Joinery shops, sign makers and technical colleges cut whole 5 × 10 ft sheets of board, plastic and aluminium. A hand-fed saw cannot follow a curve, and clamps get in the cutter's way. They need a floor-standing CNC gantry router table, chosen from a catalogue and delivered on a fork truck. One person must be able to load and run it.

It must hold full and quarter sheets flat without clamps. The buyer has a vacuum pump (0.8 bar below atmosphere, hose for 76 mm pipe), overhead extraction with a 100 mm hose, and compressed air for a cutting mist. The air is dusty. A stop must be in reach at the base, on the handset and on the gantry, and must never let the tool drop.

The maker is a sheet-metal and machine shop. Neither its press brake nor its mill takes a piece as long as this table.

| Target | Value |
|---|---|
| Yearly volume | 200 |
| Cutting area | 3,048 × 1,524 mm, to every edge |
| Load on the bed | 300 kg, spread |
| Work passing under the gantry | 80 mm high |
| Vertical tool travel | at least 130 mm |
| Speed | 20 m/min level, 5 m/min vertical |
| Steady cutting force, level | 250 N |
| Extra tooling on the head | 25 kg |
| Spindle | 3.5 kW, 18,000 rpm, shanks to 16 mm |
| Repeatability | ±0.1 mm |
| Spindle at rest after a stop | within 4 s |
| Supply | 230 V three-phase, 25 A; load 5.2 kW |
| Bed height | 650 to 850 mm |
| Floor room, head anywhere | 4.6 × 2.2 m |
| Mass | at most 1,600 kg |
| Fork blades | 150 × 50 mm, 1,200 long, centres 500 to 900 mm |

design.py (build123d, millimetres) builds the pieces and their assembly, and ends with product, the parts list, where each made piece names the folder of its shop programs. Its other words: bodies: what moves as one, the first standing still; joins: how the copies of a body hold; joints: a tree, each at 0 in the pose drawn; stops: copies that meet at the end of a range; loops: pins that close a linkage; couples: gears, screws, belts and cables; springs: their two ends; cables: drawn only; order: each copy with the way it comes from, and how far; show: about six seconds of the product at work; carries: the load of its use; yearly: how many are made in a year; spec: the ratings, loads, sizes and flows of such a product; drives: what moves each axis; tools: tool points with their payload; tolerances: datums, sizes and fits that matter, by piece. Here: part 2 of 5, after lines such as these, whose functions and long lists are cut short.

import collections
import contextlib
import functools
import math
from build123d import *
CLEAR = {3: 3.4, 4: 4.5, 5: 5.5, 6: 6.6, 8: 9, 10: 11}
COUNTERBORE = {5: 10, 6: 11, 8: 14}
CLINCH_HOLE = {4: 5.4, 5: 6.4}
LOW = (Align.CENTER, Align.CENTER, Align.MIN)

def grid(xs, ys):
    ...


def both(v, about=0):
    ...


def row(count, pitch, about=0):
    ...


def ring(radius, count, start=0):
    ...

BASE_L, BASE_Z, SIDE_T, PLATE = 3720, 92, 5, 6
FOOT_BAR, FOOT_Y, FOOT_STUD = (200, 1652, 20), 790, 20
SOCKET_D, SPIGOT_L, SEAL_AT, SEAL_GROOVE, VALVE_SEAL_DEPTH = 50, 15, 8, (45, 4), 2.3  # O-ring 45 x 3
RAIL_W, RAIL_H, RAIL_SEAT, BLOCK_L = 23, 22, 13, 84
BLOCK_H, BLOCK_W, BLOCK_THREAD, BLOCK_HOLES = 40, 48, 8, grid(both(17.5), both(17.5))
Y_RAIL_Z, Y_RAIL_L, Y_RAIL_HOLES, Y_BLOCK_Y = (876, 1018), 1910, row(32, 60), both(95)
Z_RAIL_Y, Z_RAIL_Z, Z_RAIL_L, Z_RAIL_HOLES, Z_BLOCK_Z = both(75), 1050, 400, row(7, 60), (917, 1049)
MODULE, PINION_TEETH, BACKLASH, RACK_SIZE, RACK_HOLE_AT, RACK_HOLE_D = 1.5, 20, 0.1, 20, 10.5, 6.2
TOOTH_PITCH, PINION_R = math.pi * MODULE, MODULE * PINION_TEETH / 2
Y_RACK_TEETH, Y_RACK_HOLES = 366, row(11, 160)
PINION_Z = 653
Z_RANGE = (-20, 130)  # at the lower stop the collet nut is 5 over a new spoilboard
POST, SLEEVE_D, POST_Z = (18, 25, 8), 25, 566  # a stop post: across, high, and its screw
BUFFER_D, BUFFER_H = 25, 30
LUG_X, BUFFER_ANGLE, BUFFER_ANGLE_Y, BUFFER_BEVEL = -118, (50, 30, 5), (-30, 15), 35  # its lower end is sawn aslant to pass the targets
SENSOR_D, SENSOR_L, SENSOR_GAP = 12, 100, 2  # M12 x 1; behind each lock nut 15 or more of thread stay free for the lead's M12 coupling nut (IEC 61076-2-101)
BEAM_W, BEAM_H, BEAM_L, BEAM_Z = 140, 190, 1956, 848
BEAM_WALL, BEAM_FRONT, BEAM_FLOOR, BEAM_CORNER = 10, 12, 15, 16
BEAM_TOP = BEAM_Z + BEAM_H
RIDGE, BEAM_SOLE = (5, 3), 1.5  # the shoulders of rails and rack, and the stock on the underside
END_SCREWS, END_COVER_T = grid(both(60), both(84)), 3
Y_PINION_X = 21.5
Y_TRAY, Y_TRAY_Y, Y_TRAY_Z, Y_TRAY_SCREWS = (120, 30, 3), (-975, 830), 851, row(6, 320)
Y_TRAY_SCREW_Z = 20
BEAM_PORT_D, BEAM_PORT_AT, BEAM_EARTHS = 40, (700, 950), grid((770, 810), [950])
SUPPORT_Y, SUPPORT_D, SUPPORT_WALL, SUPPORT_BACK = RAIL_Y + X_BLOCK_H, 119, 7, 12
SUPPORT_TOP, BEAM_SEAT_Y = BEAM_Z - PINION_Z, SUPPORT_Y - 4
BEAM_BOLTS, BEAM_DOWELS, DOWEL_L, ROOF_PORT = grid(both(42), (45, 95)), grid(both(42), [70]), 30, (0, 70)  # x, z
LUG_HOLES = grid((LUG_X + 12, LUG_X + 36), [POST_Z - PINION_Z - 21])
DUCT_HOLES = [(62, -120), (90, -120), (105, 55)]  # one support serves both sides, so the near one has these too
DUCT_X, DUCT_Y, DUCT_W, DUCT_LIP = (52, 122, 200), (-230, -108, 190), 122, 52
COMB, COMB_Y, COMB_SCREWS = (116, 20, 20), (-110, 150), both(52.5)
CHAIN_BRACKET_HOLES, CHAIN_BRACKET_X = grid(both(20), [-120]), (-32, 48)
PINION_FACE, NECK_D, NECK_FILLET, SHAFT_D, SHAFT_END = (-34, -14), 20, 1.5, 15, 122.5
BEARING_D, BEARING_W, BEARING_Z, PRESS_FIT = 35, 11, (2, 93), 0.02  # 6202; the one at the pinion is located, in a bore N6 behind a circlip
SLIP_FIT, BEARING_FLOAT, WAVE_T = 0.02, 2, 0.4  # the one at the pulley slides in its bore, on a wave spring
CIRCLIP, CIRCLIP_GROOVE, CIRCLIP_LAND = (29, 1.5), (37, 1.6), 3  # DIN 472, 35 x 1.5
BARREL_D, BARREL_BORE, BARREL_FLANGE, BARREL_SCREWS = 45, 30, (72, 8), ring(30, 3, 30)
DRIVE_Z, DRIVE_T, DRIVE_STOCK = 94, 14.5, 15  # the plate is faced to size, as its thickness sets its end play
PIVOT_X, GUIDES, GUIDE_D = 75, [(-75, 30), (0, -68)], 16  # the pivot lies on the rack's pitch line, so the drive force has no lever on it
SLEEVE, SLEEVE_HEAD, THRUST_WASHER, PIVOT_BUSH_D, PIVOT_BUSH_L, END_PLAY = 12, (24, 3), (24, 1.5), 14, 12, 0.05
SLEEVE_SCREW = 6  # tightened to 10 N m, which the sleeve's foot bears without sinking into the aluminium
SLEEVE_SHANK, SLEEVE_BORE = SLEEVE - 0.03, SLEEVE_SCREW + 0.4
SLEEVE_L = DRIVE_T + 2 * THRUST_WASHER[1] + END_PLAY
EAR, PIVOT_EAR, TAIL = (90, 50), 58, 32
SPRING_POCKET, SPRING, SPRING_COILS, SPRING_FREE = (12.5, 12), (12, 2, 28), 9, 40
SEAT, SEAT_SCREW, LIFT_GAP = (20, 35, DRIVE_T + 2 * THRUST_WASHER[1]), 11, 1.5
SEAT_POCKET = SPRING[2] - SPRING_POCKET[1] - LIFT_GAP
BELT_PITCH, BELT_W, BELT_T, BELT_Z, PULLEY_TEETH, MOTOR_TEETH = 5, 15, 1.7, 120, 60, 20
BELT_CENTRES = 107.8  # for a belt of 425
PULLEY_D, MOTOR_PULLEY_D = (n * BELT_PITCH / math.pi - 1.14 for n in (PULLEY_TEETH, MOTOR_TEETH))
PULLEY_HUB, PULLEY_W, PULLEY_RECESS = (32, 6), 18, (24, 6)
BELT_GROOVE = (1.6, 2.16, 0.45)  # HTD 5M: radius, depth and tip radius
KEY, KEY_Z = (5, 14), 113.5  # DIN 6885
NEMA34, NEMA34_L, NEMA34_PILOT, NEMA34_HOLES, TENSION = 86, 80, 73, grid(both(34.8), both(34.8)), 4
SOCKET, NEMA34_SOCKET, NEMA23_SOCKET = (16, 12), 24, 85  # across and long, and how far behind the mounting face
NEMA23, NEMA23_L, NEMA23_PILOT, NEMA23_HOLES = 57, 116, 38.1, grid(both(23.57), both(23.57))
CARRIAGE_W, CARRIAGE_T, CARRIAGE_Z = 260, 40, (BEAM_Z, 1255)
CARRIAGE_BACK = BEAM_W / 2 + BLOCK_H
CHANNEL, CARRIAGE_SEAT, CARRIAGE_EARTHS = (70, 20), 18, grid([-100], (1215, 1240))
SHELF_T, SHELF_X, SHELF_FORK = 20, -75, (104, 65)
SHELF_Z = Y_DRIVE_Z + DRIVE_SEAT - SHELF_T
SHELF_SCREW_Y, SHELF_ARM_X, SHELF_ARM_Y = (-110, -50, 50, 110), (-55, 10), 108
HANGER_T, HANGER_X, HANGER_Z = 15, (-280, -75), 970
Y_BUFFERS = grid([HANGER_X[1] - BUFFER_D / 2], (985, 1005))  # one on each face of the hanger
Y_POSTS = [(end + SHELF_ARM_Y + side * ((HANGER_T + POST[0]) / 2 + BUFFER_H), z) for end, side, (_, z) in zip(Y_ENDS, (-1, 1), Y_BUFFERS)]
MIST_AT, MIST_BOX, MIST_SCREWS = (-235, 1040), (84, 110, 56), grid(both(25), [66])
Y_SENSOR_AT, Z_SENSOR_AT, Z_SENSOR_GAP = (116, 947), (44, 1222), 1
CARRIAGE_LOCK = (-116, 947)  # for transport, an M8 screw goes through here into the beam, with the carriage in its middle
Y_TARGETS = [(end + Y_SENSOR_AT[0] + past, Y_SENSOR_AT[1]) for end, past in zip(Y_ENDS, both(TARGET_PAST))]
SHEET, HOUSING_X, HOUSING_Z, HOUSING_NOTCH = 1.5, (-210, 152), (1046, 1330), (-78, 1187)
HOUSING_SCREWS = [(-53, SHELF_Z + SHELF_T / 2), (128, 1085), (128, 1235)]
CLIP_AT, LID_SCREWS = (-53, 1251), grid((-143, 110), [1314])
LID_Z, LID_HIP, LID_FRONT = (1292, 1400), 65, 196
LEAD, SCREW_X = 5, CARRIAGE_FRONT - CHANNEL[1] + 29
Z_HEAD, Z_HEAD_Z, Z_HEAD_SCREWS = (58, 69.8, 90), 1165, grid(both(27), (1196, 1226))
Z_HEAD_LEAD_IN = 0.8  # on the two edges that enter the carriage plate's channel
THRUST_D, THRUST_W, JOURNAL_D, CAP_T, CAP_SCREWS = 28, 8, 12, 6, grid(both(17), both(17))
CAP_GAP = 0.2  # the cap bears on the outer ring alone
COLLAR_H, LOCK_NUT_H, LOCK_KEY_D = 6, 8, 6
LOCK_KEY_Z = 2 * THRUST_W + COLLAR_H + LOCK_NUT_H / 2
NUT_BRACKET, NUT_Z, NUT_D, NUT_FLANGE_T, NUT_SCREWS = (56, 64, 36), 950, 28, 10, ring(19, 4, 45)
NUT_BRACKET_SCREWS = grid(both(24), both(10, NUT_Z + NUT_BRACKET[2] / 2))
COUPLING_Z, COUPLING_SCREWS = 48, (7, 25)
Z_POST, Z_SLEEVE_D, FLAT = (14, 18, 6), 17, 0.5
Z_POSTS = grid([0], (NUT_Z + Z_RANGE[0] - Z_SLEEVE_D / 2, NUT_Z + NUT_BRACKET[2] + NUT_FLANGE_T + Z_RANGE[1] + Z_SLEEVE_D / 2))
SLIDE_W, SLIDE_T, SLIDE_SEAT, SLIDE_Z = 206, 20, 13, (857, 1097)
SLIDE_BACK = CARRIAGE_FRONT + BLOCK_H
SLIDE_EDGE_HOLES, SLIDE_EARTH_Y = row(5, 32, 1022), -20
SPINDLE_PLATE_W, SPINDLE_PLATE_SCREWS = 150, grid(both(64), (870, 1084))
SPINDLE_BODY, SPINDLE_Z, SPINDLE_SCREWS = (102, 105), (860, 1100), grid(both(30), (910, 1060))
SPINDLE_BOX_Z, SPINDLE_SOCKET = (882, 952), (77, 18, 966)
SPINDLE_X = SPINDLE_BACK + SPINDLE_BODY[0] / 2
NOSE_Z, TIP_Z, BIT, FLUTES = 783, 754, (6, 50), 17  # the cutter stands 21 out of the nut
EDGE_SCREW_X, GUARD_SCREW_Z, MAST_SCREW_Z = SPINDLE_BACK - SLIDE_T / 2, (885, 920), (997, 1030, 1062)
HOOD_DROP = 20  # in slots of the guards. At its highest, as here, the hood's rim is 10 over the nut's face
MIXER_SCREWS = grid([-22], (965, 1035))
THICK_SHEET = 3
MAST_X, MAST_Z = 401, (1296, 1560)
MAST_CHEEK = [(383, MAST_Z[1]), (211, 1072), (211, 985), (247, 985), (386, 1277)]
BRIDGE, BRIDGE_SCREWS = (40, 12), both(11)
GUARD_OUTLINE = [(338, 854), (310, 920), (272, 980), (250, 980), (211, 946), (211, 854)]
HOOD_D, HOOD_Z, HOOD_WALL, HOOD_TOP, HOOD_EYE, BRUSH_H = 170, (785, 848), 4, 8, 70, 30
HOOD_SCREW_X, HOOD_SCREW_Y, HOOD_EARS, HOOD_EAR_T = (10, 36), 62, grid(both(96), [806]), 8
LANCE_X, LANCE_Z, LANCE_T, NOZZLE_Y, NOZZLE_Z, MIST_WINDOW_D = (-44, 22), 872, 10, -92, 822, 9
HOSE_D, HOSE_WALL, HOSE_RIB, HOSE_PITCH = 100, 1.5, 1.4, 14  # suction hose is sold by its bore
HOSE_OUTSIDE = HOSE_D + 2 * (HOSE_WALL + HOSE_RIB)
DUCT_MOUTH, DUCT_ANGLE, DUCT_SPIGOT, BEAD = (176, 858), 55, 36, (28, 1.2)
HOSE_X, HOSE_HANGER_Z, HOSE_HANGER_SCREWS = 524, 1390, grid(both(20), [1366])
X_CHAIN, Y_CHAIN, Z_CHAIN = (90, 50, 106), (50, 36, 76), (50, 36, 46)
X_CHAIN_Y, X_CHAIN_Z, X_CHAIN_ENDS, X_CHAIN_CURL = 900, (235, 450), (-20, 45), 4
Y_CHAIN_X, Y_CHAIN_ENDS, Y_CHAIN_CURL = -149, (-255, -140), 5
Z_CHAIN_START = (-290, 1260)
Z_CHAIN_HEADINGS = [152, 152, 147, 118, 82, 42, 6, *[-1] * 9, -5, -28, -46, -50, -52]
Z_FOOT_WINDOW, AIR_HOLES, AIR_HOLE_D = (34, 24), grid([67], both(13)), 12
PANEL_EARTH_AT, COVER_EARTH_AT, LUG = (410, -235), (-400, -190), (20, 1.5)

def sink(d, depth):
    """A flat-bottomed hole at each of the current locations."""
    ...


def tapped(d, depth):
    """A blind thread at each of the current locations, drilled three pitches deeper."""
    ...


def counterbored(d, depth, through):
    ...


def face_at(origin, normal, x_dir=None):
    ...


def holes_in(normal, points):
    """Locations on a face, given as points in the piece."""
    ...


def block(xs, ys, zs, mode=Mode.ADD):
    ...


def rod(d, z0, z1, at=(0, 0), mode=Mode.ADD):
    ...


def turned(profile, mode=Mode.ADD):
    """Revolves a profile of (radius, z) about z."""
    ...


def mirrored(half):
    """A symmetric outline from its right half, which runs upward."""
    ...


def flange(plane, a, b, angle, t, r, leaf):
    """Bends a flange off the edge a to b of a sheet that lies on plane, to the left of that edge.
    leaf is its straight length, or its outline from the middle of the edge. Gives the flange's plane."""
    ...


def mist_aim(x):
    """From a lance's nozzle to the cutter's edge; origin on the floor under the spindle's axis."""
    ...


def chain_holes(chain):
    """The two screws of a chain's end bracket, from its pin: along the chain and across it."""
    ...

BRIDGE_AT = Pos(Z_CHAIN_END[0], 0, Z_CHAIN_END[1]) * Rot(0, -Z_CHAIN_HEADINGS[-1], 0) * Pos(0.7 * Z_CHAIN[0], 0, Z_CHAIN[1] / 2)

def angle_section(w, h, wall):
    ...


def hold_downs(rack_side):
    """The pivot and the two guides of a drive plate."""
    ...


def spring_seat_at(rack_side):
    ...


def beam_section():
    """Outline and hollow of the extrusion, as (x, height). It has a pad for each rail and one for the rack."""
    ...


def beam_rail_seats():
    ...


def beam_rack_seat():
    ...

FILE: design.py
def make_beam():
    """Origin under its middle. The pads are milled down to seats, each with a shoulder, and the underside where it lies on the supports."""
    outline, hollow = beam_section()
    x = BEAM_W / 2
    under = lambda points: [(u, side * (SUPPORT_Y + z), 0) for u, z in points for side in (-1, 1)]
    with BuildPart() as beam:
        with BuildSketch(Plane.XZ):
            Polygon(*outline, align=None)
            Polygon(*hollow, align=None, mode=Mode.SUBTRACT)
        extrude(amount=BEAM_L / 2, both=True)
        for seat in beam_rail_seats():
            block((x, x + RIDGE[1]), both(BEAM_L / 2), seat, Mode.SUBTRACT)
        block(beam_rack_seat(), both(BEAM_L / 2), (BEAM_H, BEAM_H + RIDGE[1]), Mode.SUBTRACT)
        for side in (-1, 1):
            block(both(x), (side * BEAM_SEAT_Y, side * BEAM_L / 2), (-BEAM_SOLE, 0), Mode.SUBTRACT)
        with holes_in((1, 0, 0), [(x, y, z - BEAM_Z) for y, z in grid(Y_RAIL_HOLES, Y_RAIL_Z)]):
            sink(6, BEAM_FRONT + 10)
        with holes_in((1, 0, 0), [(x, y, z - BEAM_Z) for y, z in Y_TARGETS]):
            sink(6, BEAM_FRONT)
        with holes_in((1, 0, 0), [(x, CARRIAGE_LOCK[0], CARRIAGE_LOCK[1] - BEAM_Z)]):
            sink(8, BEAM_FRONT)
        with holes_in((0, 0, 1), [(Y_PINION_X + PINION_R + RACK_HOLE_AT, y, BEAM_H) for y in Y_RACK_HOLES]):
            sink(5, BEAM_WALL + 12)
        for d, points in ((POST[2], Y_POSTS), (BEAM_PORT_D, [BEAM_PORT_AT]), (5, BEAM_EARTHS),
                          (5, grid([sum(Y_TRAY_Y) / 2 + y for y in Y_TRAY_SCREWS], [Y_TRAY_Z + Y_TRAY_SCREW_Z + 4]))):
            with holes_in((-1, 0, 0), [(-x, y, z - BEAM_Z) for y, z in points]):
                sink(d, BEAM_WALL)
        for d, depth, points in ((10, BEAM_FLOOR, BEAM_BOLTS), (8, BEAM_FLOOR, BEAM_DOWELS), (BEAM_PORT_D, BEAM_FLOOR, [ROOF_PORT])):
            with holes_in((0, 0, -1), under(points)):
                sink(d, depth)
        for side in (-1, 1):
            with holes_in((0, side, 0), [(u, side * BEAM_L / 2, BEAM_H / 2 + v) for u, v in END_SCREWS]):
                tapped(5, 12)
    return beam.part


def make_beam_end_cover():
    with BuildPart() as cover:
        with BuildSketch():
            RectangleRounded(BEAM_W, BEAM_H, 6)
            with Locations(*END_SCREWS):
                Circle(CLEAR[5] / 2, mode=Mode.SUBTRACT)
        extrude(amount=END_COVER_T)
    return cover.part


def y_shelf_nuts():
    return [(Y_CHAIN_ENDS[0] - sum(Y_TRAY_Y) / 2 + u, -Y_CHAIN_X - BEAM_W / 2 + v) for u, v in chain_holes(Y_CHAIN)]


def make_y_chain_shelf():
    """An angle along x, which lies along the beam; y points away from the beam."""
    middle = sum(Y_TRAY_Y) / 2
    with BuildPart() as shelf:
        with BuildSketch(Plane.YZ):
            Polygon(*angle_section(Y_TRAY[0], Y_TRAY[1] + 5, Y_TRAY[2]), align=None)
        extrude(amount=Y_TRAY_Y[1] - middle, both=True)
        with holes_in((0, 1, 0), [(x, Y_TRAY[2], Y_TRAY_SCREW_Z + 4) for x in Y_TRAY_SCREWS]):
            sink(CLEAR[5], Y_TRAY[2])
        with Locations((0, 0, Y_TRAY[2])), Locations(*y_shelf_nuts()):
            sink(CLINCH_HOLE[4], Y_TRAY[2])
    return shelf.part


def x_bracket_nuts():
    top = X_CHAIN_Z[1] + X_CHAIN[1] / 2 + THICK_SHEET - PINION_Z
    return [(u - X_CHAIN_ENDS[1], top, X_CHAIN_Y - SUPPORT_Y + v) for u, v in chain_holes(X_CHAIN)]


def make_x_chain_bracket():
    """Hangs from the far support's inner face; in the support's coordinates."""
    t, floor = THICK_SHEET, X_CHAIN_Z[1] + X_CHAIN[1] / 2 - PINION_Z
    out = X_CHAIN_Y - SUPPORT_Y
    with BuildPart() as bracket:
        block(CHAIN_BRACKET_X, (floor + 2 * t, CHAIN_BRACKET_HOLES[0][1] + 12), (-t, 0))
        flange(Plane.XY.offset(-t), *grid(CHAIN_BRACKET_X[::-1], [floor + 2 * t]), 90, t, t, out + X_CHAIN[2] / 2 - t)
        with Locations(*CHAIN_BRACKET_HOLES):
            sink(CLEAR[6], t)
        with holes_in((0, 1, 0), x_bracket_nuts()):
            sink(CLINCH_HOLE[4], t)
    return bracket.part


def make_cable_duct():
    """Leads the lines from the X chain up the far support to the beam; in the support's coordinates"""
    t, (start, inner, outer), (floor, knee, top), (x, y) = THICK_SHEET, DUCT_X, DUCT_Y, DUCT_HOLES[-1]
    back, run, rise = Plane.XY.offset(-t), outer - t - start, top - floor - t
    with BuildPart() as duct:
        with BuildSketch(back):
            Polygon((start, floor), (outer, floor), (outer, top), (inner, top), (inner, y + 12), (x - 12, y + 12), (x - 12, y - 12), (inner, y - 12),
                    (inner, knee), (start, knee), align=None)
            with Locations(*DUCT_HOLES):
                Circle(CLEAR[6] / 2, mode=Mode.SUBTRACT)
        extrude(amount=t)
        wall = flange(back, (outer, top), (outer, floor + t), 90, t, t, DUCT_W)
        flange(wall, (-rise / 2, DUCT_W), (rise / 2, DUCT_W), 90, t, t, DUCT_LIP)
        flange(back, (outer - t, floor), (start, floor), 90, t, t, DUCT_W)
        with holes_in((1, 0, 0), [(outer + 2 * t, y, X_CHAIN_Y - SUPPORT_Y + z) for y, z in grid(COMB_Y, COMB_SCREWS)]):
            sink(CLEAR[5], t)
    return duct.part


def buffer_axis():
    """In the support's coordinates, in the middle of the angle's upright leg."""
    return LUG_X, POST_Z - PINION_Z, -BUFFER_ANGLE[2] - BUFFER_D / 2


def make_buffer_angle():
    """Origin in its heel, level with the buffers; y lies along the support's inner face, and z stands toward the base"""
    t = BUFFER_ANGLE[2]
    with BuildPart() as angle:
        with BuildSketch(Plane.YZ.offset(BUFFER_ANGLE_Y[0])):
            Polygon(*angle_section(*BUFFER_ANGLE), align=None)
        extrude(amount=BUFFER_ANGLE_Y[1] - BUFFER_ANGLE_Y[0])
        split(bisect_by=Plane((BUFFER_ANGLE_Y[0], 0, 0), z_dir=(1, 0, -math.tan(math.radians(BUFFER_BEVEL)))))
        with Locations(*[(y - buffer_axis()[1], x - LUG_X + t / 2, t) for x, y in LUG_HOLES]):
            sink(CLEAR[6], t)
        with holes_in((0, 1, 0), [(0, t, -buffer_axis()[2])]):
            sink(8, t)
    return angle.part


# Drive unit

def make_drive_plate():
    """It swings on a bush at the pivot, between thrust washers there and at two guides, and the spring keeps the pinion in the rack.
    The spring's seat lets the pinion lift 0.7, too little to jump a tooth. X and Y have their racks on opposite sides, so each has its pivot hole and its spring pocket."""
    with BuildPart() as plate:
        with BuildSketch() as outline:
            with Locations((0, -40)):
                Rectangle(NEMA34 + 8, BELT_CENTRES + 88, align=(Align.CENTER, Align.MIN))
            with Locations((0, GUIDES[0][1])):
                Rectangle(*EAR, align=(Align.MAX, Align.CENTER))
            Rectangle(EAR[0], PIVOT_EAR, align=(Align.MIN, Align.CENTER))
            Rectangle(TAIL, TAIL / 2 - GUIDES[1][1], align=(Align.CENTER, Align.MAX))
            fillet(outline.vertices(), 5)
            with Locations((0, BELT_CENTRES)):
                SlotCenterToCenter(TENSION, NEMA34_PILOT + 0.4, rotation=90, mode=Mode.SUBTRACT)
                with Locations(*NEMA34_HOLES):
                    SlotCenterToCenter(TENSION, CLEAR[5], rotation=90, mode=Mode.SUBTRACT)
        extrude(amount=DRIVE_T)
        Hole(BARREL_D / 2)
        with Locations(*GUIDES):
            Hole(GUIDE_D / 2)
        with Locations(*BARREL_SCREWS):
            Hole(2.5)
        for side in (-1, 1):
            with Locations(hold_downs(side)[0]):
                Hole(PIVOT_BUSH_D / 2)
            with holes_in((0, side, 0), [(GUIDES[0][0], GUIDES[0][1] + side * EAR[1] / 2, DRIVE_T / 2)]):
                sink(*SPRING_POCKET)
    return plate.part


def make_pivot_sleeve():
    """Its screw clamps it alone, and leaves the drive plate free under its head. Origin under the head."""
    r, (head, t), bore = SLEEVE_SHANK / 2, SLEEVE_HEAD, SLEEVE_BORE / 2
    with BuildPart() as sleeve:
        turned([(bore, -SLEEVE_L), (r - 0.3, -SLEEVE_L), (r, 0.3 - SLEEVE_L), (r, 0), (head / 2, 0), (head / 2, t), (bore, t)])
    return sleeve.part


def barrel_profile():
    """Outside and inside of the bearing housing, each from the pinion's end to the pulley's."""
    z0, z1, r = BEARING_Z[0] - CIRCLIP_GROOVE[1] - CIRCLIP_LAND, BEARING_Z[1] + BEARING_W, BARREL_D / 2
    tight, loose, floor = (BEARING_D - PRESS_FIT) / 2, (BEARING_D + SLIP_FIT) / 2, BEARING_Z[1] - BEARING_FLOAT
    flange_r, flange_z, pilot = BARREL_FLANGE[0] / 2, DRIVE_Z - BARREL_FLANGE[1], BARREL_D / 2 - 0.02
    outside = [(r - 0.5, z0), (r, z0 + 0.5), (r, flange_z), (flange_r, flange_z), (flange_r, DRIVE_Z), (pilot, DRIVE_Z), (pilot, z1 - 0.8), (pilot - 0.8, z1)]
    inside = [(tight + 0.5, z0), (tight, z0 + 0.5), (tight, BEARING_Z[0] + BEARING_W), (BARREL_BORE / 2, BEARING_Z[0] + BEARING_W),
              (BARREL_BORE / 2, floor), (loose, floor), (loose, z1 - 0.5), (loose + 0.5, z1)]
    return outside, inside


def make_bearing_housing():
    outside, inside = barrel_profile()
    with BuildPart() as housing:
        turned([*outside, *reversed(inside)])
        rod(CIRCLIP_GROOVE[0], BEARING_Z[0] - CIRCLIP_GROOVE[1], BEARING_Z[0], mode=Mode.SUBTRACT)
        with Locations((0, 0, DRIVE_Z)), Locations(*BARREL_SCREWS):
            sink(CLEAR[5], BARREL_FLANGE[1])
    return housing.part


def make_bearing_spacer():
    with BuildPart() as spacer:
        rod(NECK_D, BEARING_Z[0] + BEARING_W, BEARING_Z[1])
        rod(SHAFT_D + 0.1, 0, BEARING_Z[1], mode=Mode.SUBTRACT)
    return spacer.part


def pinion_outline():
    """Involute teeth, the first on +x."""
    angle = math.radians(20)
    base, root, tip = PINION_R * math.cos(angle), PINION_R - 1.25 * MODULE, PINION_R + MODULE
    involute = lambda r: math.tan(a := math.acos(base / r)) - a
    half = lambda r: (TOOTH_PITCH / 2 - BACKLASH) / (2 * PINION_R) + involute(PINION_R) - involute(max(r, base))
    polar = lambda r, a: (r * math.cos(a), r * math.sin(a))
    radii, step = [base + (tip - base) * k / 4 for k in range(5)], 2 * math.pi / PINION_TEETH
    with BuildSketch() as outline:
        with BuildLine():
            for a in (k * step for k in range(PINION_TEETH)):
                for s in (-1, 1):
                    Line(polar(root, a + s * (half(base) + 0.012)), polar(base, a + s * half(base)))
                    Spline(*[polar(r, a + s * half(r)) for r in radii])
                ThreePointArc(polar(tip, a - half(tip)), polar(tip, a), polar(tip, a + half(tip)))
                ThreePointArc(polar(root, a + half(base) + 0.012), polar(root, a + step / 2), polar(root, a + step - half(base) - 0.012))
        make_face()
    return outline.sketch


def make_pinion_shaft():
    with BuildPart() as shaft:
        extrude(Plane.XY.offset(PINION_FACE[0]) * pinion_outline(), PINION_FACE[1] - PINION_FACE[0], dir=(0, 0, 1))
        r = SHAFT_D / 2
        turned([(0, PINION_FACE[1]), (NECK_D / 2, PINION_FACE[1]), (NECK_D / 2, BEARING_Z[0]), (r, BEARING_Z[0]), (r, SHAFT_END - 0.8), (r - 0.8, SHAFT_END), (0, SHAFT_END)])
        fillet([edge for edge in shaft.edges().filter_by(GeomType.CIRCLE).filter_by_position(Axis.Z, *both(0.1, PINION_FACE[1])) if edge.is_closed], NECK_FILLET)
        with BuildSketch(Plane.YZ.offset(r)):
            with Locations((0, KEY_Z)):
                SlotOverall(KEY[1], KEY[0], rotation=90)
        extrude(amount=-3, mode=Mode.SUBTRACT)
        with Locations((0, 0, SHAFT_END)):
            tapped(6, 13)
    return shaft.part


def make_spring_seat():
    """Origin under its screw; the spring stands toward +y."""
    face = SEAT_SCREW + SEAT_POCKET
    with BuildPart() as seat:
        block(both(SEAT[0] / 2), (face - SEAT[1], face), (0, SEAT[2]))
        Hole(CLEAR[6] / 2)
        with holes_in((0, 1, 0), [(0, face, SEAT[2] / 2)]):
            sink(SPRING_POCKET[0], SEAT_POCKET)
    return seat.part


def make_mesh_spring():
    with BuildPart() as spring:
        rod(SPRING[0], 0, SPRING[2])
        Hole(SPRING[0] / 2 - SPRING[1])
    return spring.part


# Carriage. Upright plates have x across the carriage, y at the height above the floor and z toward the spindle.

def block_screws(xs, ys):
    return [(x + u, y + v) for x, y in grid(xs, ys) for u, v in BLOCK_HOLES]


def upright_plate(width, heights, thickness):
    with BuildSketch() as outline:
        with Locations((0, sum(heights) / 2)):
            RectangleRounded(width, heights[1] - heights[0], 3)
    extrude(outline.sketch, thickness)


def make_carriage_plate():
    floor = CARRIAGE_T - CHANNEL[1]
    with BuildPart() as plate:
        upright_plate(CARRIAGE_W, CARRIAGE_Z, CARRIAGE_T)
        block(both(CHANNEL[0] / 2), CARRIAGE_Z, (floor, CARRIAGE_T), Mode.SUBTRACT)
        with Locations((0, 0, CARRIAGE_T)):
            with Locations(*block_screws(Y_BLOCK_Y, Y_RAIL_Z), *grid(SHELF_SCREW_Y, [SHELF_Z + SHELF_T / 2])):
                counterbored(6, CARRIAGE_T - CARRIAGE_SEAT, CARRIAGE_T)
            with Locations(*grid(Z_RAIL_Y, [Z_RAIL_Z + z for z in Z_RAIL_HOLES])):
                tapped(6, 14)
            with Locations(Y_SENSOR_AT, Z_SENSOR_AT):
                sink(SENSOR_D, CARRIAGE_T)
            with Locations(CARRIAGE_LOCK):
                sink(CLEAR[8], CARRIAGE_T)
        with Locations((0, 0, floor)), Locations(*Z_HEAD_SCREWS, *Z_POSTS):
            tapped(6, 15)
        with holes_in((0, 0, -1), [(y, z, 0) for y, z in CARRIAGE_EARTHS]):
            tapped(5, 12)
        for side in (-1, 1):
            with holes_in((side, 0, 0), [(side * CARRIAGE_W / 2, z, x - CARRIAGE_BACK) for x, z in HOUSING_SCREWS[1:]]):
                tapped(5, 10)
    return plate.part


def on_y_drive(point):
    """A point of the drive unit, as it lies in the carriage."""
    return Y_PINION_X - point[1], point[0]


def make_drive_shelf():
    """A fork behind the carriage plate that carries the Y drive."""
    with BuildPart() as shelf:
        with BuildSketch() as outline:
            with Locations((CARRIAGE_BACK, 0)):
                Rectangle(CARRIAGE_BACK - SHELF_X, CARRIAGE_W, align=(Align.MAX, Align.CENTER))
            with Locations((SHELF_FORK[1], 0)):
                RectangleRounded(300, SHELF_FORK[0], 25, align=(Align.MAX, Align.CENTER), mode=Mode.SUBTRACT)
            fillet(outline.vertices().group_by(Axis.X)[0], 5)
        extrude(amount=SHELF_T)
        with Locations((0, 0, SHELF_T)):
            for d, points in ((SLEEVE_SCREW, map(on_y_drive, hold_downs(-1))), (6, [on_y_drive(spring_seat_at(-1))]),
                              (6, grid(SHELF_ARM_X, [-SHELF_ARM_Y])), (CLEAR[8], grid(SHELF_ARM_X, [SHELF_ARM_Y]))):
                with Locations(*points):
                    sink(d, SHELF_T)
        with holes_in((1, 0, 0), [(CARRIAGE_BACK, y, SHELF_T / 2) for y in SHELF_SCREW_Y]):
            tapped(6, 16)
        for side in (-1, 1):
            with holes_in((0, side, 0), [(HOUSING_SCREWS[0][0], side * CARRIAGE_W / 2, SHELF_T / 2)]):
                tapped(5, 10)
    return shelf.part


def make_rear_hanger():
    """Hangs behind the beam: it carries the mist unit and the two Y buffers."""
    (x0, x1), step = HANGER_X, BEAM_TOP + 60
    with BuildPart() as hanger:
        with BuildSketch() as outline:
            Polygon((x0, HANGER_Z), (x1, HANGER_Z), (x1, step), (25, step), (25, SHELF_Z), (x0, SHELF_Z), align=None)
            fillet(outline.vertices(), 8)
        extrude(amount=HANGER_T)
        with Locations(MIST_AT), Locations(*MIST_SCREWS):
            Hole(2.5)
        with Locations(*Y_BUFFERS):
            Hole(4)
        with holes_in((0, 1, 0), [(x, SHELF_Z, HANGER_T / 2) for x in SHELF_ARM_X]):
            tapped(8, 18)
    return hanger.part


def make_y_chain_bracket():
    y0, y1 = -CARRIAGE_W / 2 + 4, -CARRIAGE_W / 2 + 42
    with BuildPart() as bracket:
        with BuildSketch():
            with Locations(((Y_CHAIN_X - Y_CHAIN[2] / 2 + 22) / 2, (y0 + y1) / 2)):
                RectangleRounded(22 - Y_CHAIN_X + Y_CHAIN[2] / 2, y1 - y0, 4)
        extrude(amount=PLATE)
        with Locations(*grid(SHELF_ARM_X, [-SHELF_ARM_Y])):
            Hole(CLEAR[6] / 2)
        with Locations(*[(Y_CHAIN_X + v, Y_CHAIN_ENDS[1] + u) for u, v in chain_holes(Y_CHAIN)]):
            Hole(2)
    return bracket.part


def make_z_drive_head():
    """Holds the screw's thrust bearings and the motor in line; origin on the screw's axis at its lower end."""
    depth, _, height = Z_HEAD
    with BuildPart() as head:
        Box(*Z_HEAD, align=LOW)
        chamfer(head.edges().filter_by(Axis.Z).group_by(Axis.X)[0], Z_HEAD_LEAD_IN)
        with holes_in((0, 0, -1), [(0, 0, 0)]):
            sink(THRUST_D, 2 * THRUST_W - CAP_GAP)
            sink(24, height)
        chamfer([edge for edge in head.edges().group_by(Axis.Z)[0] if edge.geom_type == GeomType.CIRCLE], 0.5)
        with holes_in((0, 0, -1), [(x, y, 0) for x, y in CAP_SCREWS]):
            tapped(4, 10)
        with Locations((0, 0, height)):
            sink(NEMA23_PILOT + 0.1, 3)
            sink(34, height - 22)
            with Locations(*NEMA23_HOLES):
                tapped(4, 12)
        with holes_in((1, 0, 0), [(depth / 2, y, z - Z_HEAD_Z) for y, z in Z_HEAD_SCREWS]):
            counterbored(6, 10, depth)
        with holes_in((1, 0, 0), [(depth / 2, 0, COUPLING_Z + z) for z in COUPLING_SCREWS]):
            sink(8, depth / 2)  # for the coupling's key
        with holes_in((1, 0, 0), [(depth / 2, 0, LOCK_KEY_Z)]):
            sink(LOCK_KEY_D, depth / 2)  # for the key of the bearing nut's locking screw
    return head.part


def make_bearing_cap():
    with BuildPart() as cap:
        with BuildSketch():
            RectangleRounded(48, 48, 6)
            Circle(12, mode=Mode.SUBTRACT)
            with Locations(*CAP_SCREWS):
                Circle(CLEAR[4] / 2, mode=Mode.SUBTRACT)
        extrude(amount=CAP_T)
    return cap.part


def make_housing_side():
    """Notched for the Y chain and the rack; x as in the carriage, y at the height above the floor."""
    (back, front), (low, top), (notch_x, notch_z) = HOUSING_X, HOUSING_Z, HOUSING_NOTCH
    rack_x, over = Y_PINION_X + PINION_R, BEAM_TOP + 27
    with BuildPart() as side:
        with BuildSketch():
            Polygon((back, notch_z), (notch_x, notch_z), (notch_x, low), (rack_x - 7, low), (rack_x - 7, over), (rack_x + 26, over), (rack_x + 26, low),
                    (CARRIAGE_BACK - 2, low), (CARRIAGE_BACK - 2, over), (front, over), (front, top), (back, top), align=None)
            for d, points in ((CLEAR[5], [*HOUSING_SCREWS, CLIP_AT]), (CLINCH_HOLE[5], LID_SCREWS)):
                with Locations(*points):
                    Circle(d / 2, mode=Mode.SUBTRACT)
        extrude(amount=SHEET)
    return side.part


def make_housing_back():
    """Spot welded between the sides. Origin on its outside; x across, y at the height above the floor, z toward the spindle."""
    t, half, heights = SHEET, CARRIAGE_W / 2 - 2 * SHEET, (HOUSING_NOTCH[1], HOUSING_Z[1])
    with BuildPart() as back:
        block(both(half), heights, (0, t))
        for s in (1, -1):
            flange(Plane.XY, *grid([s * half], heights[::-s]), 90, t, t, 18)
        with Locations(*[(x, z, t) for x, z in z_foot_screws()]):
            sink(CLEAR[5], t)
        extrude(z_foot_window(), t, mode=Mode.SUBTRACT)
    return back.part


def make_housing_lid():
    """A hipped lid, with a narrow slit at each hip; origin on its top, z down, y toward the near side."""
    t, r, gap = SHEET, SHEET, 0.3
    back, half, front = HOUSING_X[0] - t - gap, CARRIAGE_W / 2 + 2 * t + gap, LID_FRONT - t - r
    setback = (t + r) * math.tan(math.radians(22.5))
    slope, skirt = LID_HIP * math.sqrt(2) - 2 * setback, LID_Z[1] - LID_Z[0] - LID_HIP - setback
    x0, y0, spread = back + LID_HIP + setback, half - LID_HIP - setback, LID_HIP - 1.5

    def hip(a, b, spread_a, spread_b):
        w = math.dist(a, b) / 2
        leaning = flange(Plane.XY, a, b, 45, t, r, [(w, 0), (w + spread_b, slope), (-w - spread_a, slope), (-w, 0)])
        flange(leaning, (-w - spread_a, slope), (w + spread_b, slope), 45, t, r, skirt)

    with BuildPart() as lid:
        block((x0, front), both(y0), (0, t))
        hip((x0 + 0.5, y0), (front - 0.5, y0), spread, 0)
        hip((front - 0.5, -y0), (x0 + 0.5, -y0), 0, spread)
        hip((x0, 0.5 - y0), (x0, y0 - 0.5), spread, spread)
        flange(Plane.XY, (front, y0 - 0.5), (front, 0.5 - y0), 90, t, r, mirrored([(y0 - 0.5, 0), (half, LID_HIP), (half, LID_Z[1] - LID_Z[0] - t - r)]))
        for s in (1, -1):
            with holes_in((0, s, 0), [(x, s * half, LID_Z[1] - z) for x, z in LID_SCREWS]):
                sink(6.6, t)
    return lid.part


def z_foot_place():
    """Where the underside of the Z chain's fixed end, run on, meets the housing's back."""
    a = math.radians(180 - Z_CHAIN_HEADINGS[0])
    under = (Z_CHAIN_START[0] - Z_CHAIN[1] / 2 * math.sin(a), Z_CHAIN_START[1] - Z_CHAIN[1] / 2 * math.cos(a))
    reach = (HOUSING_X[0] - THICK_SHEET - under[0]) / math.cos(a)
    return under[1] - reach * math.sin(a), reach


def z_foot_screws():
    return grid(both(30), [round(z_foot_place()[0]) + 36])


def z_foot_window_at():
    return 0, round(z_foot_place()[0]) + 25


def z_foot_window():
    with BuildSketch() as window:
        with Locations(z_foot_window_at()):
            RectangleRounded(*Z_FOOT_WINDOW, 5)
    return window.sketch


def make_z_chain_foot():
    """In the housing's coordinates; the spindle's cable goes through its window, the mist lines through its arm."""
    t, angle = THICK_SHEET, Z_CHAIN_HEADINGS[0] - 90
    (corner, reach), setback = z_foot_place(), THICK_SHEET * math.tan(math.radians((180 - angle) / 2))
    root = corner + setback
    with BuildPart() as foot:
        block(both(42), (root, z_foot_screws()[0][1] + 10), (-t, 0))
        arm = flange(Plane.XY.offset(-t), (42, root), (-42, root), angle - 180, t, t, reach - setback - 6)
        with Locations(*z_foot_screws()):
            sink(CLINCH_HOLE[5], t)
        extrude(z_foot_window(), -t, mode=Mode.SUBTRACT)
        with Locations(arm.offset(t)):
            for d, points in ((CLINCH_HOLE[4], chain_holes(Z_CHAIN)), (AIR_HOLE_D, AIR_HOLES)):
                with Locations(*[(v, reach - setback - u) for u, v in points]):
                    sink(d, t)
    return foot.part


# Z slide

def make_z_plate():
    with BuildPart() as plate:
        upright_plate(SLIDE_W, SLIDE_Z, SLIDE_T)
        with Locations((0, 0, SLIDE_T)):
            with Locations(*block_screws(Z_RAIL_Y, Z_BLOCK_Z), *NUT_BRACKET_SCREWS):
                counterbored(6, SLIDE_T - SLIDE_SEAT, SLIDE_T)
            with Locations(*SPINDLE_PLATE_SCREWS):
                sink(8, SLIDE_T)
        for side in (-1, 1):  # for accessories
            with holes_in((side, 0, 0), [(side * SLIDE_W / 2, z, SLIDE_T / 2) for z in SLIDE_EDGE_HOLES]):
                tapped(5, 10)
    return plate.part


def make_spindle_plate():
    """The spindle is screwed to it from behind; it is set square to the bed before its four screws are tightened."""
    with BuildPart() as plate:
        upright_plate(SPINDLE_PLATE_W, SLIDE_Z, SLIDE_T)
        with Locations(*SPINDLE_PLATE_SCREWS):
            Hole(CLEAR[8] / 2)
        with holes_in((0, 0, -1), [(x, y, 0) for x, y in SPINDLE_SCREWS]):
            counterbored(8, 9, SLIDE_T)
        for side in (-1, 1):
            with holes_in((side, 0, 0), [(side * SPINDLE_PLATE_W / 2, z, SLIDE_T / 2) for z in (*GUARD_SCREW_Z, *MAST_SCREW_Z)]):
                tapped(5, 11)
        with holes_in((0, 1, 0), [(SLIDE_EARTH_Y, SLIDE_Z[1], SLIDE_T / 2)]):
            tapped(5, 12)
    return plate.part


def make_nut_bracket():
    """Origin on the screw's axis in its underside."""
    front, height = SLIDE_BACK - SCREW_X, NUT_BRACKET[2]
    with BuildPart() as bracket:
        block((front - NUT_BRACKET[0], front), both(NUT_BRACKET[1] / 2), (0, height))
        Hole((NUT_D + 0.4) / 2)
        with Locations((0, 0, height)), Locations(*NUT_SCREWS):
            tapped(5, 13)
        with holes_in((1, 0, 0), [(front, y, z - NUT_Z) for y, z in NUT_BRACKET_SCREWS]):
            tapped(6, 15)
    return bracket.part


def bridge_screws():
    """On a cheek of the mast, as (x, z)."""
    return [(p.X, p.Z) for p in ((BRIDGE_AT * Pos(u, 0, BRIDGE[1] / 2)).position for u in BRIDGE_SCREWS)]


def make_hose_mast():
    """Origin on the outside of its front; x across, y at the height above the floor, z toward the carriage."""
    t, (low, top) = THICK_SHEET, MAST_Z
    half, root = SPINDLE_PLATE_W / 2 - t, MAST_X - 2 * t
    with BuildPart() as mast:
        block(both(half), MAST_Z, (0, t))
        for s in (1, -1):
            on_cheek = lambda x, z: (s * ((low + top) / 2 - z), root - x)
            outline = [on_cheek(*p) for p in ((root, top), *MAST_CHEEK, (root - 5, low), (root, low))]
            cheek = flange(Plane.XY, *[(s * half, top), (s * half, low)][::s], 90, t, t, outline)
            flange(cheek, *[on_cheek(*p) for p in MAST_CHEEK[-2:]][::s], 90, t, t, 17)
            with holes_in((s, 0, 0), [(s * (half + 2 * t), z, MAST_X - x) for x, z in (*grid([EDGE_SCREW_X], MAST_SCREW_Z), *bridge_screws())]):
                sink(CLEAR[5], t)
        with Locations((0, 0, t)), Locations(*HOSE_HANGER_SCREWS):
            sink(CLINCH_HOLE[5], t)
    return mast.part


def make_mast_bridge():
    """Takes the Z chain's moving end between the mast's cheeks."""
    with BuildPart() as bridge:
        Box(BRIDGE[0], SPINDLE_PLATE_W, BRIDGE[1], align=LOW)
        with Locations(*[(0, v) for _, v in chain_holes(Z_CHAIN)]):
            Hole(2)
        for side in (-1, 1):
            with holes_in((0, side, 0), [(u, side * SPINDLE_PLATE_W / 2, BRIDGE[1] / 2) for u in BRIDGE_SCREWS]):
                tapped(5, 11)
    return bridge.part


def make_hose_hanger():
    """An eye round the hose; origin on the hose's axis."""
    t = THICK_SHEET
    root = MAST_X + 2 * t - HOSE_X
    with BuildPart() as hanger:
        with BuildSketch():
            Circle(HOSE_OUTSIDE / 2 + 10)
            with Locations((root, 0)):
                Rectangle(-root, 64, align=(Align.MIN, Align.CENTER))
            Circle(HOSE_OUTSIDE / 2 + 3, mode=Mode.SUBTRACT)
        extrude(amount=t)
        flange(Plane.XY, (root, -32), (root, 32), -90, t, t, 32)
        with holes_in((1, 0, 0), [(root - t, y, z - HOSE_HANGER_Z) for y, z in HOSE_HANGER_SCREWS]):
            sink(CLEAR[5], t)
    return hanger.part


def guard(hand, lances=()):
    """Shields the spindle's nose and carries the dust hood, which is set lower in its slots for a long cutter; origin under the spindle's axis, on its outside."""
    t, foot = THICK_SHEET, GUARD_OUTLINE[0][1]
    with BuildPart() as plate:
        with BuildSketch() as outline:
            Polygon(*[(hand * (x - SPINDLE_X), z) for x, z in GUARD_OUTLINE], align=None)
            fillet([v for v in outline.vertices() if v.Y > foot + 1], 12)
            with Locations(*[(hand * (EDGE_SCREW_X - SPINDLE_X), z + HOOD_DROP / 2) for z in GUARD_SCREW_Z]):
                SlotCenterToCenter(HOOD_DROP, CLEAR[5], rotation=90, mode=Mode.SUBTRACT)
        extrude(amount=t, dir=(0, 0, 1))
        flange(Plane.XY, (42, foot), (-42, foot), 90, t, t, 22)
        for x in lances:
            with Locations((hand * x, LANCE_Z)):
                Hole(CLINCH_HOLE[4] / 2, t)
        with holes_in((0, 1, 0), [(hand * x, HOOD_Z[1] + t, SPINDLE_PLATE_W / 2 + t - HOOD_SCREW_Y) for x in HOOD_SCREW_X]):
            sink(CLEAR[5], t)
    return plate.part


def make_guard_near():
    return guard(-1, LANCE_X)


def make_guard_far():
    return guard(1)


def duct_mouth():
    a = math.radians(DUCT_ANGLE)
    return Plane((DUCT_MOUTH[0], 0, DUCT_MOUTH[1]), x_dir=(0, 1, 0), z_dir=(math.cos(a), 0, math.sin(a)))


def duct(wall=0.0):
    """The duct from the hood to the hose, or with a wall the room in it."""
    stations = ((30 - wall, 814, 0, 70, 27), (75, 814, 3, 63, 27), (115, 818, 18, 55, 32), (150, 832, 39, 49, 41))
    sections = []
    for x, z, tilt, half_w, half_h in stations:
        plane = Plane((x, 0, z), x_dir=(0, 1, 0), z_dir=(math.cos(math.radians(tilt)), 0, math.sin(math.radians(tilt))))
        sections.append(plane * Face(Wire([Edge.make_ellipse(half_w - wall, half_h - wall)])))
    r = HOSE_D / 2 + HOSE_WALL - wall
    return Solid.make_loft([*(s.outer_wire() for s in sections), duct_mouth() * Wire([Edge.make_ellipse(r + 0.01, r)])])

def hood_half(side):
    """One half of the hood round the cutter; origin under the spindle's axis. The front half hangs from the guards and carries the duct.
    The rear half comes off by two thumb screws, which frees the collet nut for its spanners."""
    (low, top), r = HOOD_Z, HOOD_D / 2
    spigot, (bead, rise) = HOSE_D / 2, BEAD
    with BuildPart() as hood:
        rod(HOOD_D, low, top)
        chamfer(hood.edges().sort_by(Axis.Z)[-1], 2)
        for y, z in HOOD_EARS:
            block(both(HOOD_EAR_T), (math.copysign(r - 6, y), y + math.copysign(8, y)), both(9, z))
        if side > 0:
            add(duct())
            with Locations(duct_mouth()):
                rod(2 * spigot, -2, DUCT_SPIGOT)
                with Locations((0, 0, bead)):
                    Cone(spigot, spigot + rise, 2, align=LOW)
                with Locations((0, 0, bead + 2)):
                    Cone(spigot + rise, spigot, DUCT_SPIGOT - bead - 2, align=LOW)
                rod(2 * (spigot - 2.4), -1, DUCT_SPIGOT, mode=Mode.SUBTRACT)
            add(duct(HOOD_WALL), mode=Mode.SUBTRACT)
        rod(HOOD_D - 2 * HOOD_WALL, low, top - HOOD_TOP, mode=Mode.SUBTRACT)
        with Locations((0, 0, top)):
            sink(HOOD_EYE, HOOD_TOP)
            with Locations(*grid(HOOD_SCREW_X, both(HOOD_SCREW_Y))):
                sink(6, HOOD_TOP)
        with holes_in((1, 0, 0), [(HOOD_EAR_T, y, z) for y, z in HOOD_EARS]):
            sink(5 if side > 0 else CLEAR[4], 2 * HOOD_EAR_T)
        with Locations(*map(mist_aim, LANCE_X)):
            rod(MIST_WINDOW_D, 0, 40, mode=Mode.SUBTRACT)
        split(bisect_by=Plane.YZ, keep=Keep.TOP if side > 0 else Keep.BOTTOM)
    return hood.part


def make_hood_rear():
    return hood_half(-1)


def make_hood_front():
    return hood_half(1)


# Bought parts. Screws have their origin under the head, with the shank toward -z.

def hexagon(across_flats, z0, z1, mode=Mode.ADD):
    with BuildSketch(Plane.XY.offset(z0)) as outline:
        RegularPolygon(across_flats / 2, 6, major_radius=False)
    extrude(outline.sketch, z1 - z0, mode=mode)


def shank(d, length):
    return [(0, -length), (d / 2 - 0.4, -length), (d / 2, 0.4 - length)]


@functools.cache
def cap_screw(d, length):
    head, key = {4: (7, 3), 5: (8.5, 4), 6: (10, 5), 8: (13, 6), 10: (16, 8), 12: (18, 10)}[d]
    with BuildPart() as screw:
        turned([*shank(d, length), (d / 2, 0), (head / 2, 0), (head / 2, 0.9 * d), (head / 2 - 0.1 * d, d), (0, d)])
        hexagon(key, 0.45 * d, d, Mode.SUBTRACT)
    return screw.part


@functools.cache
def button_screw(d, length):
    head, key = {3: (5.7, 2), 4: (7.6, 2.5), 5: (9.5, 3), 6: (10.5, 4), 8: (14, 5)}[d]
    with BuildPart() as screw:
        turned([*shank(d, length), (d / 2, 0), (head / 2, 0), (head / 2, 0.08 * d), (0.42 * head, 0.3 * d), (0.27 * head, 0.55 * d), (0, 0.55 * d)])
        hexagon(key, 0.2 * d, 0.55 * d, Mode.SUBTRACT)
    return screw.part


@functools.cache
def bush(bore, outside, z0, z1):
    """A washer, a shim, an insert, or one ring of a bearing."""
    with BuildPart() as piece:
        rod(outside, z0, z1)
        Hole(bore / 2)
    return piece.part


@functools.cache
def nut(d, across_flats, height):
    with BuildPart() as piece:
        hexagon(across_flats, 0, height)
        Hole(d / 2)
    return piece.part


def clinch_nut(d, outside):
    with BuildPart() as piece:
        turned([(d / 2, -0.9), (CLINCH_HOLE[d] / 2, -0.9), (CLINCH_HOLE[d] / 2, 0), (outside / 2, 0), (outside / 2, 2), (d / 2, 2)])
    return piece.part


def make_flange_nut():
    """DIN 6923 M5; its serrated face holds it against turning."""
    with BuildPart() as piece:
        rod(11.8, 0, 1)
        hexagon(8, 1, 5)
        Hole(2.5)
    return piece.part


def make_thumb_screw():
    """DIN 464 M4 x 16."""
    with BuildPart() as screw:
        turned([*shank(4, 16), (2, 0), (4, 0), (4, 6), (8, 6), (8, 9.5), (0, 9.5)])
    return screw.part


def make_earth_lug():
    """A toothed ring, with its barrel toward +x."""
    length, t = LUG
    with BuildPart() as lug:
        rod(10, 0, t)
        block((0, length), both(2.5), (0, t))
        block((9, length), both(2.5), (0, 5))
        Hole(2.65)
    return lug.part


def make_set_screw():
    with BuildPart() as screw:
        turned([*shank(5, 5), (2.5, 0), (0, 0)])
        hexagon(2.5, -2, 0, Mode.SUBTRACT)
    return screw.part


def make_circlip():
    with BuildPart() as clip:
        rod(CIRCLIP_GROOVE[0], -CIRCLIP[1], 0)
        rod(CIRCLIP[0], -CIRCLIP[1], 0, (0, -0.8), Mode.SUBTRACT)
        block(both(4), (-CIRCLIP_GROOVE[0], 0), (-CIRCLIP[1], 0), Mode.SUBTRACT)
    return clip.part


def make_wave_spring():
    """Three waves, drawn as flat steps at their fitted height"""
    with BuildPart() as spring:
        rod(BEARING_D - 0.5, -BEARING_FLOAT, 0)
        Hole(14)
        for start, z in ((0, WAVE_T - BEARING_FLOAT), (60, -BEARING_FLOAT)):
            for k in range(3):
                with BuildSketch(Plane.XY.offset(z)) as trough:
                    Polygon((0, 0), *[ring(BEARING_D, 1, start + 120 * k + a)[0] for a in both(29)], align=None)
                extrude(trough.sketch, BEARING_FLOAT - WAVE_T, dir=(0, 0, 1), mode=Mode.SUBTRACT)
    return spring.part


def make_dowel():
    with BuildPart() as pin:
        rod(8, 0, DOWEL_L)
        chamfer(pin.edges().filter_by(GeomType.CIRCLE), 0.8)
    return pin.part


def make_key():
    with BuildPart() as key:
        with BuildSketch(Plane.YZ):
            SlotOverall(KEY[1], KEY[0], rotation=90)
        extrude(amount=KEY[0])
    return key.part


def make_o_ring():
    with BuildPart() as seal:
        Torus(SEAL_GROOVE[0] / 2 + 1.5, 1.5)
    return seal.part


def make_levelling_foot():
    with BuildPart() as foot:
        r = FOOT_STUD / 2
        turned([(0, 0), (45, 0), (45, 5), (40, 10), (18, 19), (r, 20), (r, 152), (r - 2, 156), (0, 156)])
        hexagon(24, 22, 34)
    return foot.part


def make_buffer():
    with BuildPart() as buffer:
        r = BUFFER_D / 2
        turned([*shank(8, 12), (4, 0), (r, 0), (r, BUFFER_H - 1), (r - 1, BUFFER_H), (0, BUFFER_H)])
    return buffer.part


def make_tapped_buffer():
    with BuildPart() as buffer:
        r = BUFFER_D / 2
        turned([(0, 9), (4, 9), (4, 0), (r, 0), (r, BUFFER_H - 1), (r - 1, BUFFER_H), (0, BUFFER_H)])
    return buffer.part


def rail_outline(play=0.0):
    half = [(RAIL_W / 2, 0), (RAIL_W / 2, 6), (8.5, 9), (8.5, 13), (RAIL_W / 2, 16), (RAIL_W / 2, 20), (9.5, RAIL_H + play)]
    with BuildSketch(Plane.YZ) as outline:
        Polygon(*mirrored([(y + play, z) for y, z in half]), align=None)
    return outline.sketch


def rail(length, holes):
    with BuildPart() as piece:
        extrude(rail_outline(), length / 2, both=True)
        with Locations(*[(x, 0, RAIL_H) for x in holes]):
            CounterBoreHole(3.5, 5.5, RAIL_H - RAIL_SEAT, RAIL_H)
    return piece.part


def rail_block(height, width, holes, thread, depth):
    """With end wipers, and a grease nipple toward +x."""
    with BuildPart() as piece:
        block(both(BLOCK_L / 2), both(BLOCK_W / 2 - 1), (5.5, height - 1))
        block(both(29), both(BLOCK_W / 2), (5.5, height))
        block(both(29), both(width / 2), (height - 14, height))
        with Locations(Plane.YZ.offset(BLOCK_L / 2)):
            rod(7, 0, 11, (0, 29))
        extrude(rail_outline(0.03), BLOCK_L, both=True, mode=Mode.SUBTRACT)
        with Locations((0, 0, height)), Locations(*holes):
            sink(thread, depth)
    return piece.part


def rack(teeth, holes):
    """Pitch line on x, teeth toward -y, a gap at the origin."""
    flank, quarter = math.tan(math.radians(20)) * MODULE, TOOTH_PITCH / 4
    tooth = [(quarter - 1.25 * flank, 1.25 * MODULE), (quarter + flank, -MODULE), (3 * quarter - flank, -MODULE), (3 * quarter + 1.25 * flank, 1.25 * MODULE)]
    end, back = teeth * TOOTH_PITCH / 2, RACK_SIZE - MODULE
    edge = [(k * TOOTH_PITCH - end + u, v) for k in range(teeth) for u, v in tooth]
    with BuildPart() as piece:
        add(Solid.extrude(Face(Wire.make_polygon([(-end, 1.25 * MODULE), *edge, (end, 1.25 * MODULE), (end, back), (-end, back)])), (0, 0, RACK_SIZE)), clean=False)
        with Locations(*[(x, RACK_HOLE_AT, RACK_SIZE) for x in holes]):
            CounterBoreHole(RACK_HOLE_D / 2, COUNTERBORE[5] / 2, 6, RACK_SIZE)
    return piece.part


def keyed_socket(d, length):
    rod(d, 0, length)
    block(both(1.5), (0, d / 2 + 1), (0, length))


def stepper(size, length, pilot, shaft, socket):
    """Origin in its mounting face, shaft toward +z. The keyed socket for its cable stands on the plane given."""
    with BuildPart() as motor:
        for z0, z1, corner in ((-12, 0, 3), (12 - length, -12, size / 5.5), (-length, 12 - length, size / 8)):
            with BuildSketch(Plane.XY.offset(z0)) as outline:
                Rectangle(size, size)
                chamfer(outline.vertices(), corner)
            extrude(amount=z1 - z0)
        rod(pilot, 0, 1.6)
        with Locations(socket):
            keyed_socket(*SOCKET)
        rod(shaft + 0.1, 8 - length, 1.6, mode=Mode.SUBTRACT)
    return motor.part


def make_axis_motor():
    with BuildPart() as motor:
        add(stepper(NEMA34, NEMA34_L, NEMA34_PILOT, 14, face_at((0, NEMA34 / 2, -NEMA34_SOCKET), (0, 1, 0))))
        with Locations(*NEMA34_HOLES):
            sink(CLEAR[5], 12)
            with Locations((0, 0, -12)):
                sink(13, NEMA34_L)
    return motor.part


def make_axis_rotor():
    with BuildPart() as rotor:
        rod(14, 8 - NEMA34_L, 37)
        block((7 - FLAT, 8), both(7), (4, 37), Mode.SUBTRACT)
    return rotor.part


def make_z_motor():
    with BuildPart() as motor:
        add(stepper(NEMA23, NEMA23_L, NEMA23_PILOT, 8, face_at((-NEMA23 / 2, 0, -NEMA23_SOCKET), (-1, 0, 0))))
        with Locations(*NEMA23_HOLES):
            sink(CLEAR[4], 12)
            with Locations((0, 0, -6)):
                sink(9, NEMA23_L)
    return motor.part


def make_z_rotor():
    with BuildPart() as rotor:
        rod(8, 8 - NEMA23_L, 21)
        block((4 - FLAT, 5), both(4), (4, 21), Mode.SUBTRACT)
    return rotor.part


def pulley_teeth(diameter, teeth, z0, z1):
    """The toothed rim of an HTD 5M pulley: round grooves that flare into rounded tips."""
    r, depth, tip = BELT_GROOVE
    with BuildSketch(Plane.XY.offset(z0)) as rim:
        Circle(diameter / 2)
        with PolarLocations(diameter / 2 - depth + r, teeth):
            Circle(r, mode=Mode.SUBTRACT)
        fillet([v for v in rim.vertices() if abs(math.hypot(v.X, v.Y) - diameter / 2) < 0.01], tip)
    extrude(rim.sketch, z1 - z0)


def make_large_pulley():
    """Origin at the end of its hub."""
    top = PULLEY_HUB[1] + PULLEY_W
    with BuildPart() as pulley:
        rod(PULLEY_HUB[0], 0, PULLEY_HUB[1])
        pulley_teeth(PULLEY_D, PULLEY_TEETH, PULLEY_HUB[1], top)
        Hole((SHAFT_D + 0.02) / 2)
        with Locations((0, 0, top)):
            sink(*PULLEY_RECESS)
        block((0, SHAFT_D / 2 + 2.3), both(KEY[0] / 2), (0, top), Mode.SUBTRACT)
    return pulley.part


def make_motor_pulley():
    """Origin in the middle of its teeth."""
    half = BELT_W / 2 + 0.75
    with BuildPart() as pulley:
        pulley_teeth(MOTOR_PULLEY_D, MOTOR_TEETH, -half, half)
        rod(36, half, half + 1)
        rod(36, -half - 1, -half)
        rod(25, -20, -half - 1)
        Hole(7)
        with holes_in((1, 0, 0), [(12.5, 0, -15)]):
            sink(5, 7)
    return pulley.part


def make_belt():
    """Its teeth are left off"""
    def loop(more):
        big, small = PULLEY_D / 2 + more, MOTOR_PULLEY_D / 2 + more
        a = math.asin((big - small) / BELT_CENTRES)
        low, high = (big * math.cos(a), big * math.sin(a)), (small * math.cos(a), BELT_CENTRES + small * math.sin(a))
        with BuildSketch() as outline:
            with BuildLine():
                ThreePointArc((-low[0], low[1]), (0, -big), low)
                Line(low, high)
                ThreePointArc(high, (0, BELT_CENTRES + small), (-high[0], high[1]))
                Line((-high[0], high[1]), (-low[0], low[1]))
            make_face()
        return outline.sketch

    with BuildPart() as belt:
        extrude(loop(BELT_T), BELT_W / 2, both=True)
        extrude(loop(0.02), BELT_W / 2, both=True, mode=Mode.SUBTRACT)
    return belt.part


def make_home_sensor():
    """Origin in its sensing face. Its other end is a keyed M12 plug."""
    with BuildPart() as sensor:
        rod(SENSOR_D - 1.5, 0, 2)
        rod(SENSOR_D, 2, SENSOR_L)
        rod(8.2, SENSOR_L - 7, SENSOR_L, mode=Mode.SUBTRACT)
        block(both(0.7), (3, 5), (SENSOR_L - 7, SENSOR_L))
    return sensor.part


def make_ball_screw():
    """Origin at the shoulder of its fixed journal."""
    with BuildPart() as screw:
        rod(16, NUT_Z + Z_RANGE[0] - 5 - Z_HEAD_Z, 0)
        rod(JOURNAL_D, 0, 32)
        rod(10, 32, 62)
        block((5 - FLAT, 6), both(5), (47, 62), Mode.SUBTRACT)
    return screw.part


def make_ball_nut():
    """Origin under its flange."""
    with BuildPart() as piece:
        rod(48, 0, NUT_FLANGE_T)
        block(both(20), both(24), (0, NUT_FLANGE_T), Mode.INTERSECT)
        rod(NUT_D, -32, 0)
        Hole(8.02)
        with Locations(*NUT_SCREWS), Locations((0, 0, NUT_FLANGE_T)):
            sink(CLEAR[5], NUT_FLANGE_T)
    return piece.part


def make_coupling():
    with BuildPart() as coupling:
        turned([(5, 0), (12.5, 0), (12.5, 11), (10, 11), (10, 19), (12.5, 19), (12.5, 30), (4, 30), (4, 16), (5, 16)])
        with holes_in((1, 0, 0), [(12.5, 0, z) for z in COUPLING_SCREWS]):
            sink(5, 12.5)
    return coupling.part


def make_spindle():
    """Origin on the floor under its axis."""
    (depth, width), (low, top) = SPINDLE_BODY, SPINDLE_Z
    with BuildPart() as spindle:
        with BuildSketch(Plane.XY.offset(low)) as outline:
            Rectangle(depth, width)
            chamfer(outline.vertices(), 12)
            with Locations(*grid(row(5, 14), both(width / 2))):
                Rectangle(5, 6, mode=Mode.SUBTRACT)
        extrude(amount=top - low)
        rod(66, low - 46, low)
        rod(94, top, top + 22)
        block((depth / 2, depth / 2 + 42), (-34, 34), SPINDLE_BOX_Z)
        with Locations((*SPINDLE_SOCKET[:2], SPINDLE_BOX_Z[1])):
            keyed_socket(22, SPINDLE_SOCKET[2] - SPINDLE_BOX_Z[1])
        rod(30.2, low - 46, top, mode=Mode.SUBTRACT)
        with holes_in((-1, 0, 0), [(-depth / 2, y, z) for y, z in SPINDLE_SCREWS]):
            sink(8, 16)
        with holes_in((1, 0, 0), [(depth / 2, y, z) for y, z in MIXER_SCREWS]):
            sink(4, 10)
    return spindle.part


def make_spindle_rotor():
    """Its nose is threaded M32 x 1.5, is bored for an ER25 collet, and has two flats for a spanner."""
    with BuildPart() as rotor:
        turned([(12.5, NOSE_Z), (16, NOSE_Z), (16, NOSE_Z + 18), (15, NOSE_Z + 18), (15, SPINDLE_Z[1]), (0, SPINDLE_Z[1]), (0, NOSE_Z + 36), (9, NOSE_Z + 36), (9, NOSE_Z + 25)])
        for s in (1, -1):
            block(both(16), (s * 13.5, s * 16), (NOSE_Z + 20, NOSE_Z + 29), Mode.SUBTRACT)
    return rotor.part


def make_collet():
    """ER25, slit from both ends; origin at the spindle's nose."""
    with BuildPart() as collet:
        turned([(BIT[0] / 2, -6), (10, -6), (12.9, -3), (12.5, 0), (9, 25), (BIT[0] / 2, 25)])
        for z, start in ((-6, 0), (3, 45)):
            with Locations((0, 0, z)), PolarLocations(8, 4, start):
                Box(12, 0.6, 22, align=LOW, mode=Mode.SUBTRACT)
    return collet.part


def make_collet_nut():
    with BuildPart() as piece:
        turned([(10, -6), (10, -8), (17, -8), (21, -3), (21, 13), (16, 13), (16, -3), (12.9, -3)])
        with PolarLocations(21, 6):
            Box(5, 6, 16, mode=Mode.SUBTRACT)
    return piece.part


def make_router_bit():
    with BuildPart() as bit:
        rod(BIT[0], 0, BIT[1])
        for s in (1, -1):
            block((0, s * BIT[0]), (-s / 2, -s * BIT[0]), (0, FLUTES), Mode.SUBTRACT)
    return bit.part


def make_brush():
    """The skirt of one half of the hood."""
    r, low = HOOD_D / 2, HOOD_Z[0] - BRUSH_H
    with BuildPart() as brush:
        turned([(r - 6, HOOD_Z[0]), (r + 1, HOOD_Z[0]), (r + 1, HOOD_Z[0] - 5), (r + 12, low), (r + 7, low), (r - 6, HOOD_Z[0] - 5)])
        with Locations((0, 0, low)), PolarLocations(r + 4, 48, 3.75):
            Box(24, 1.2, 22, align=LOW, mode=Mode.SUBTRACT)
        split(bisect_by=Plane.YZ)
    return brush.part
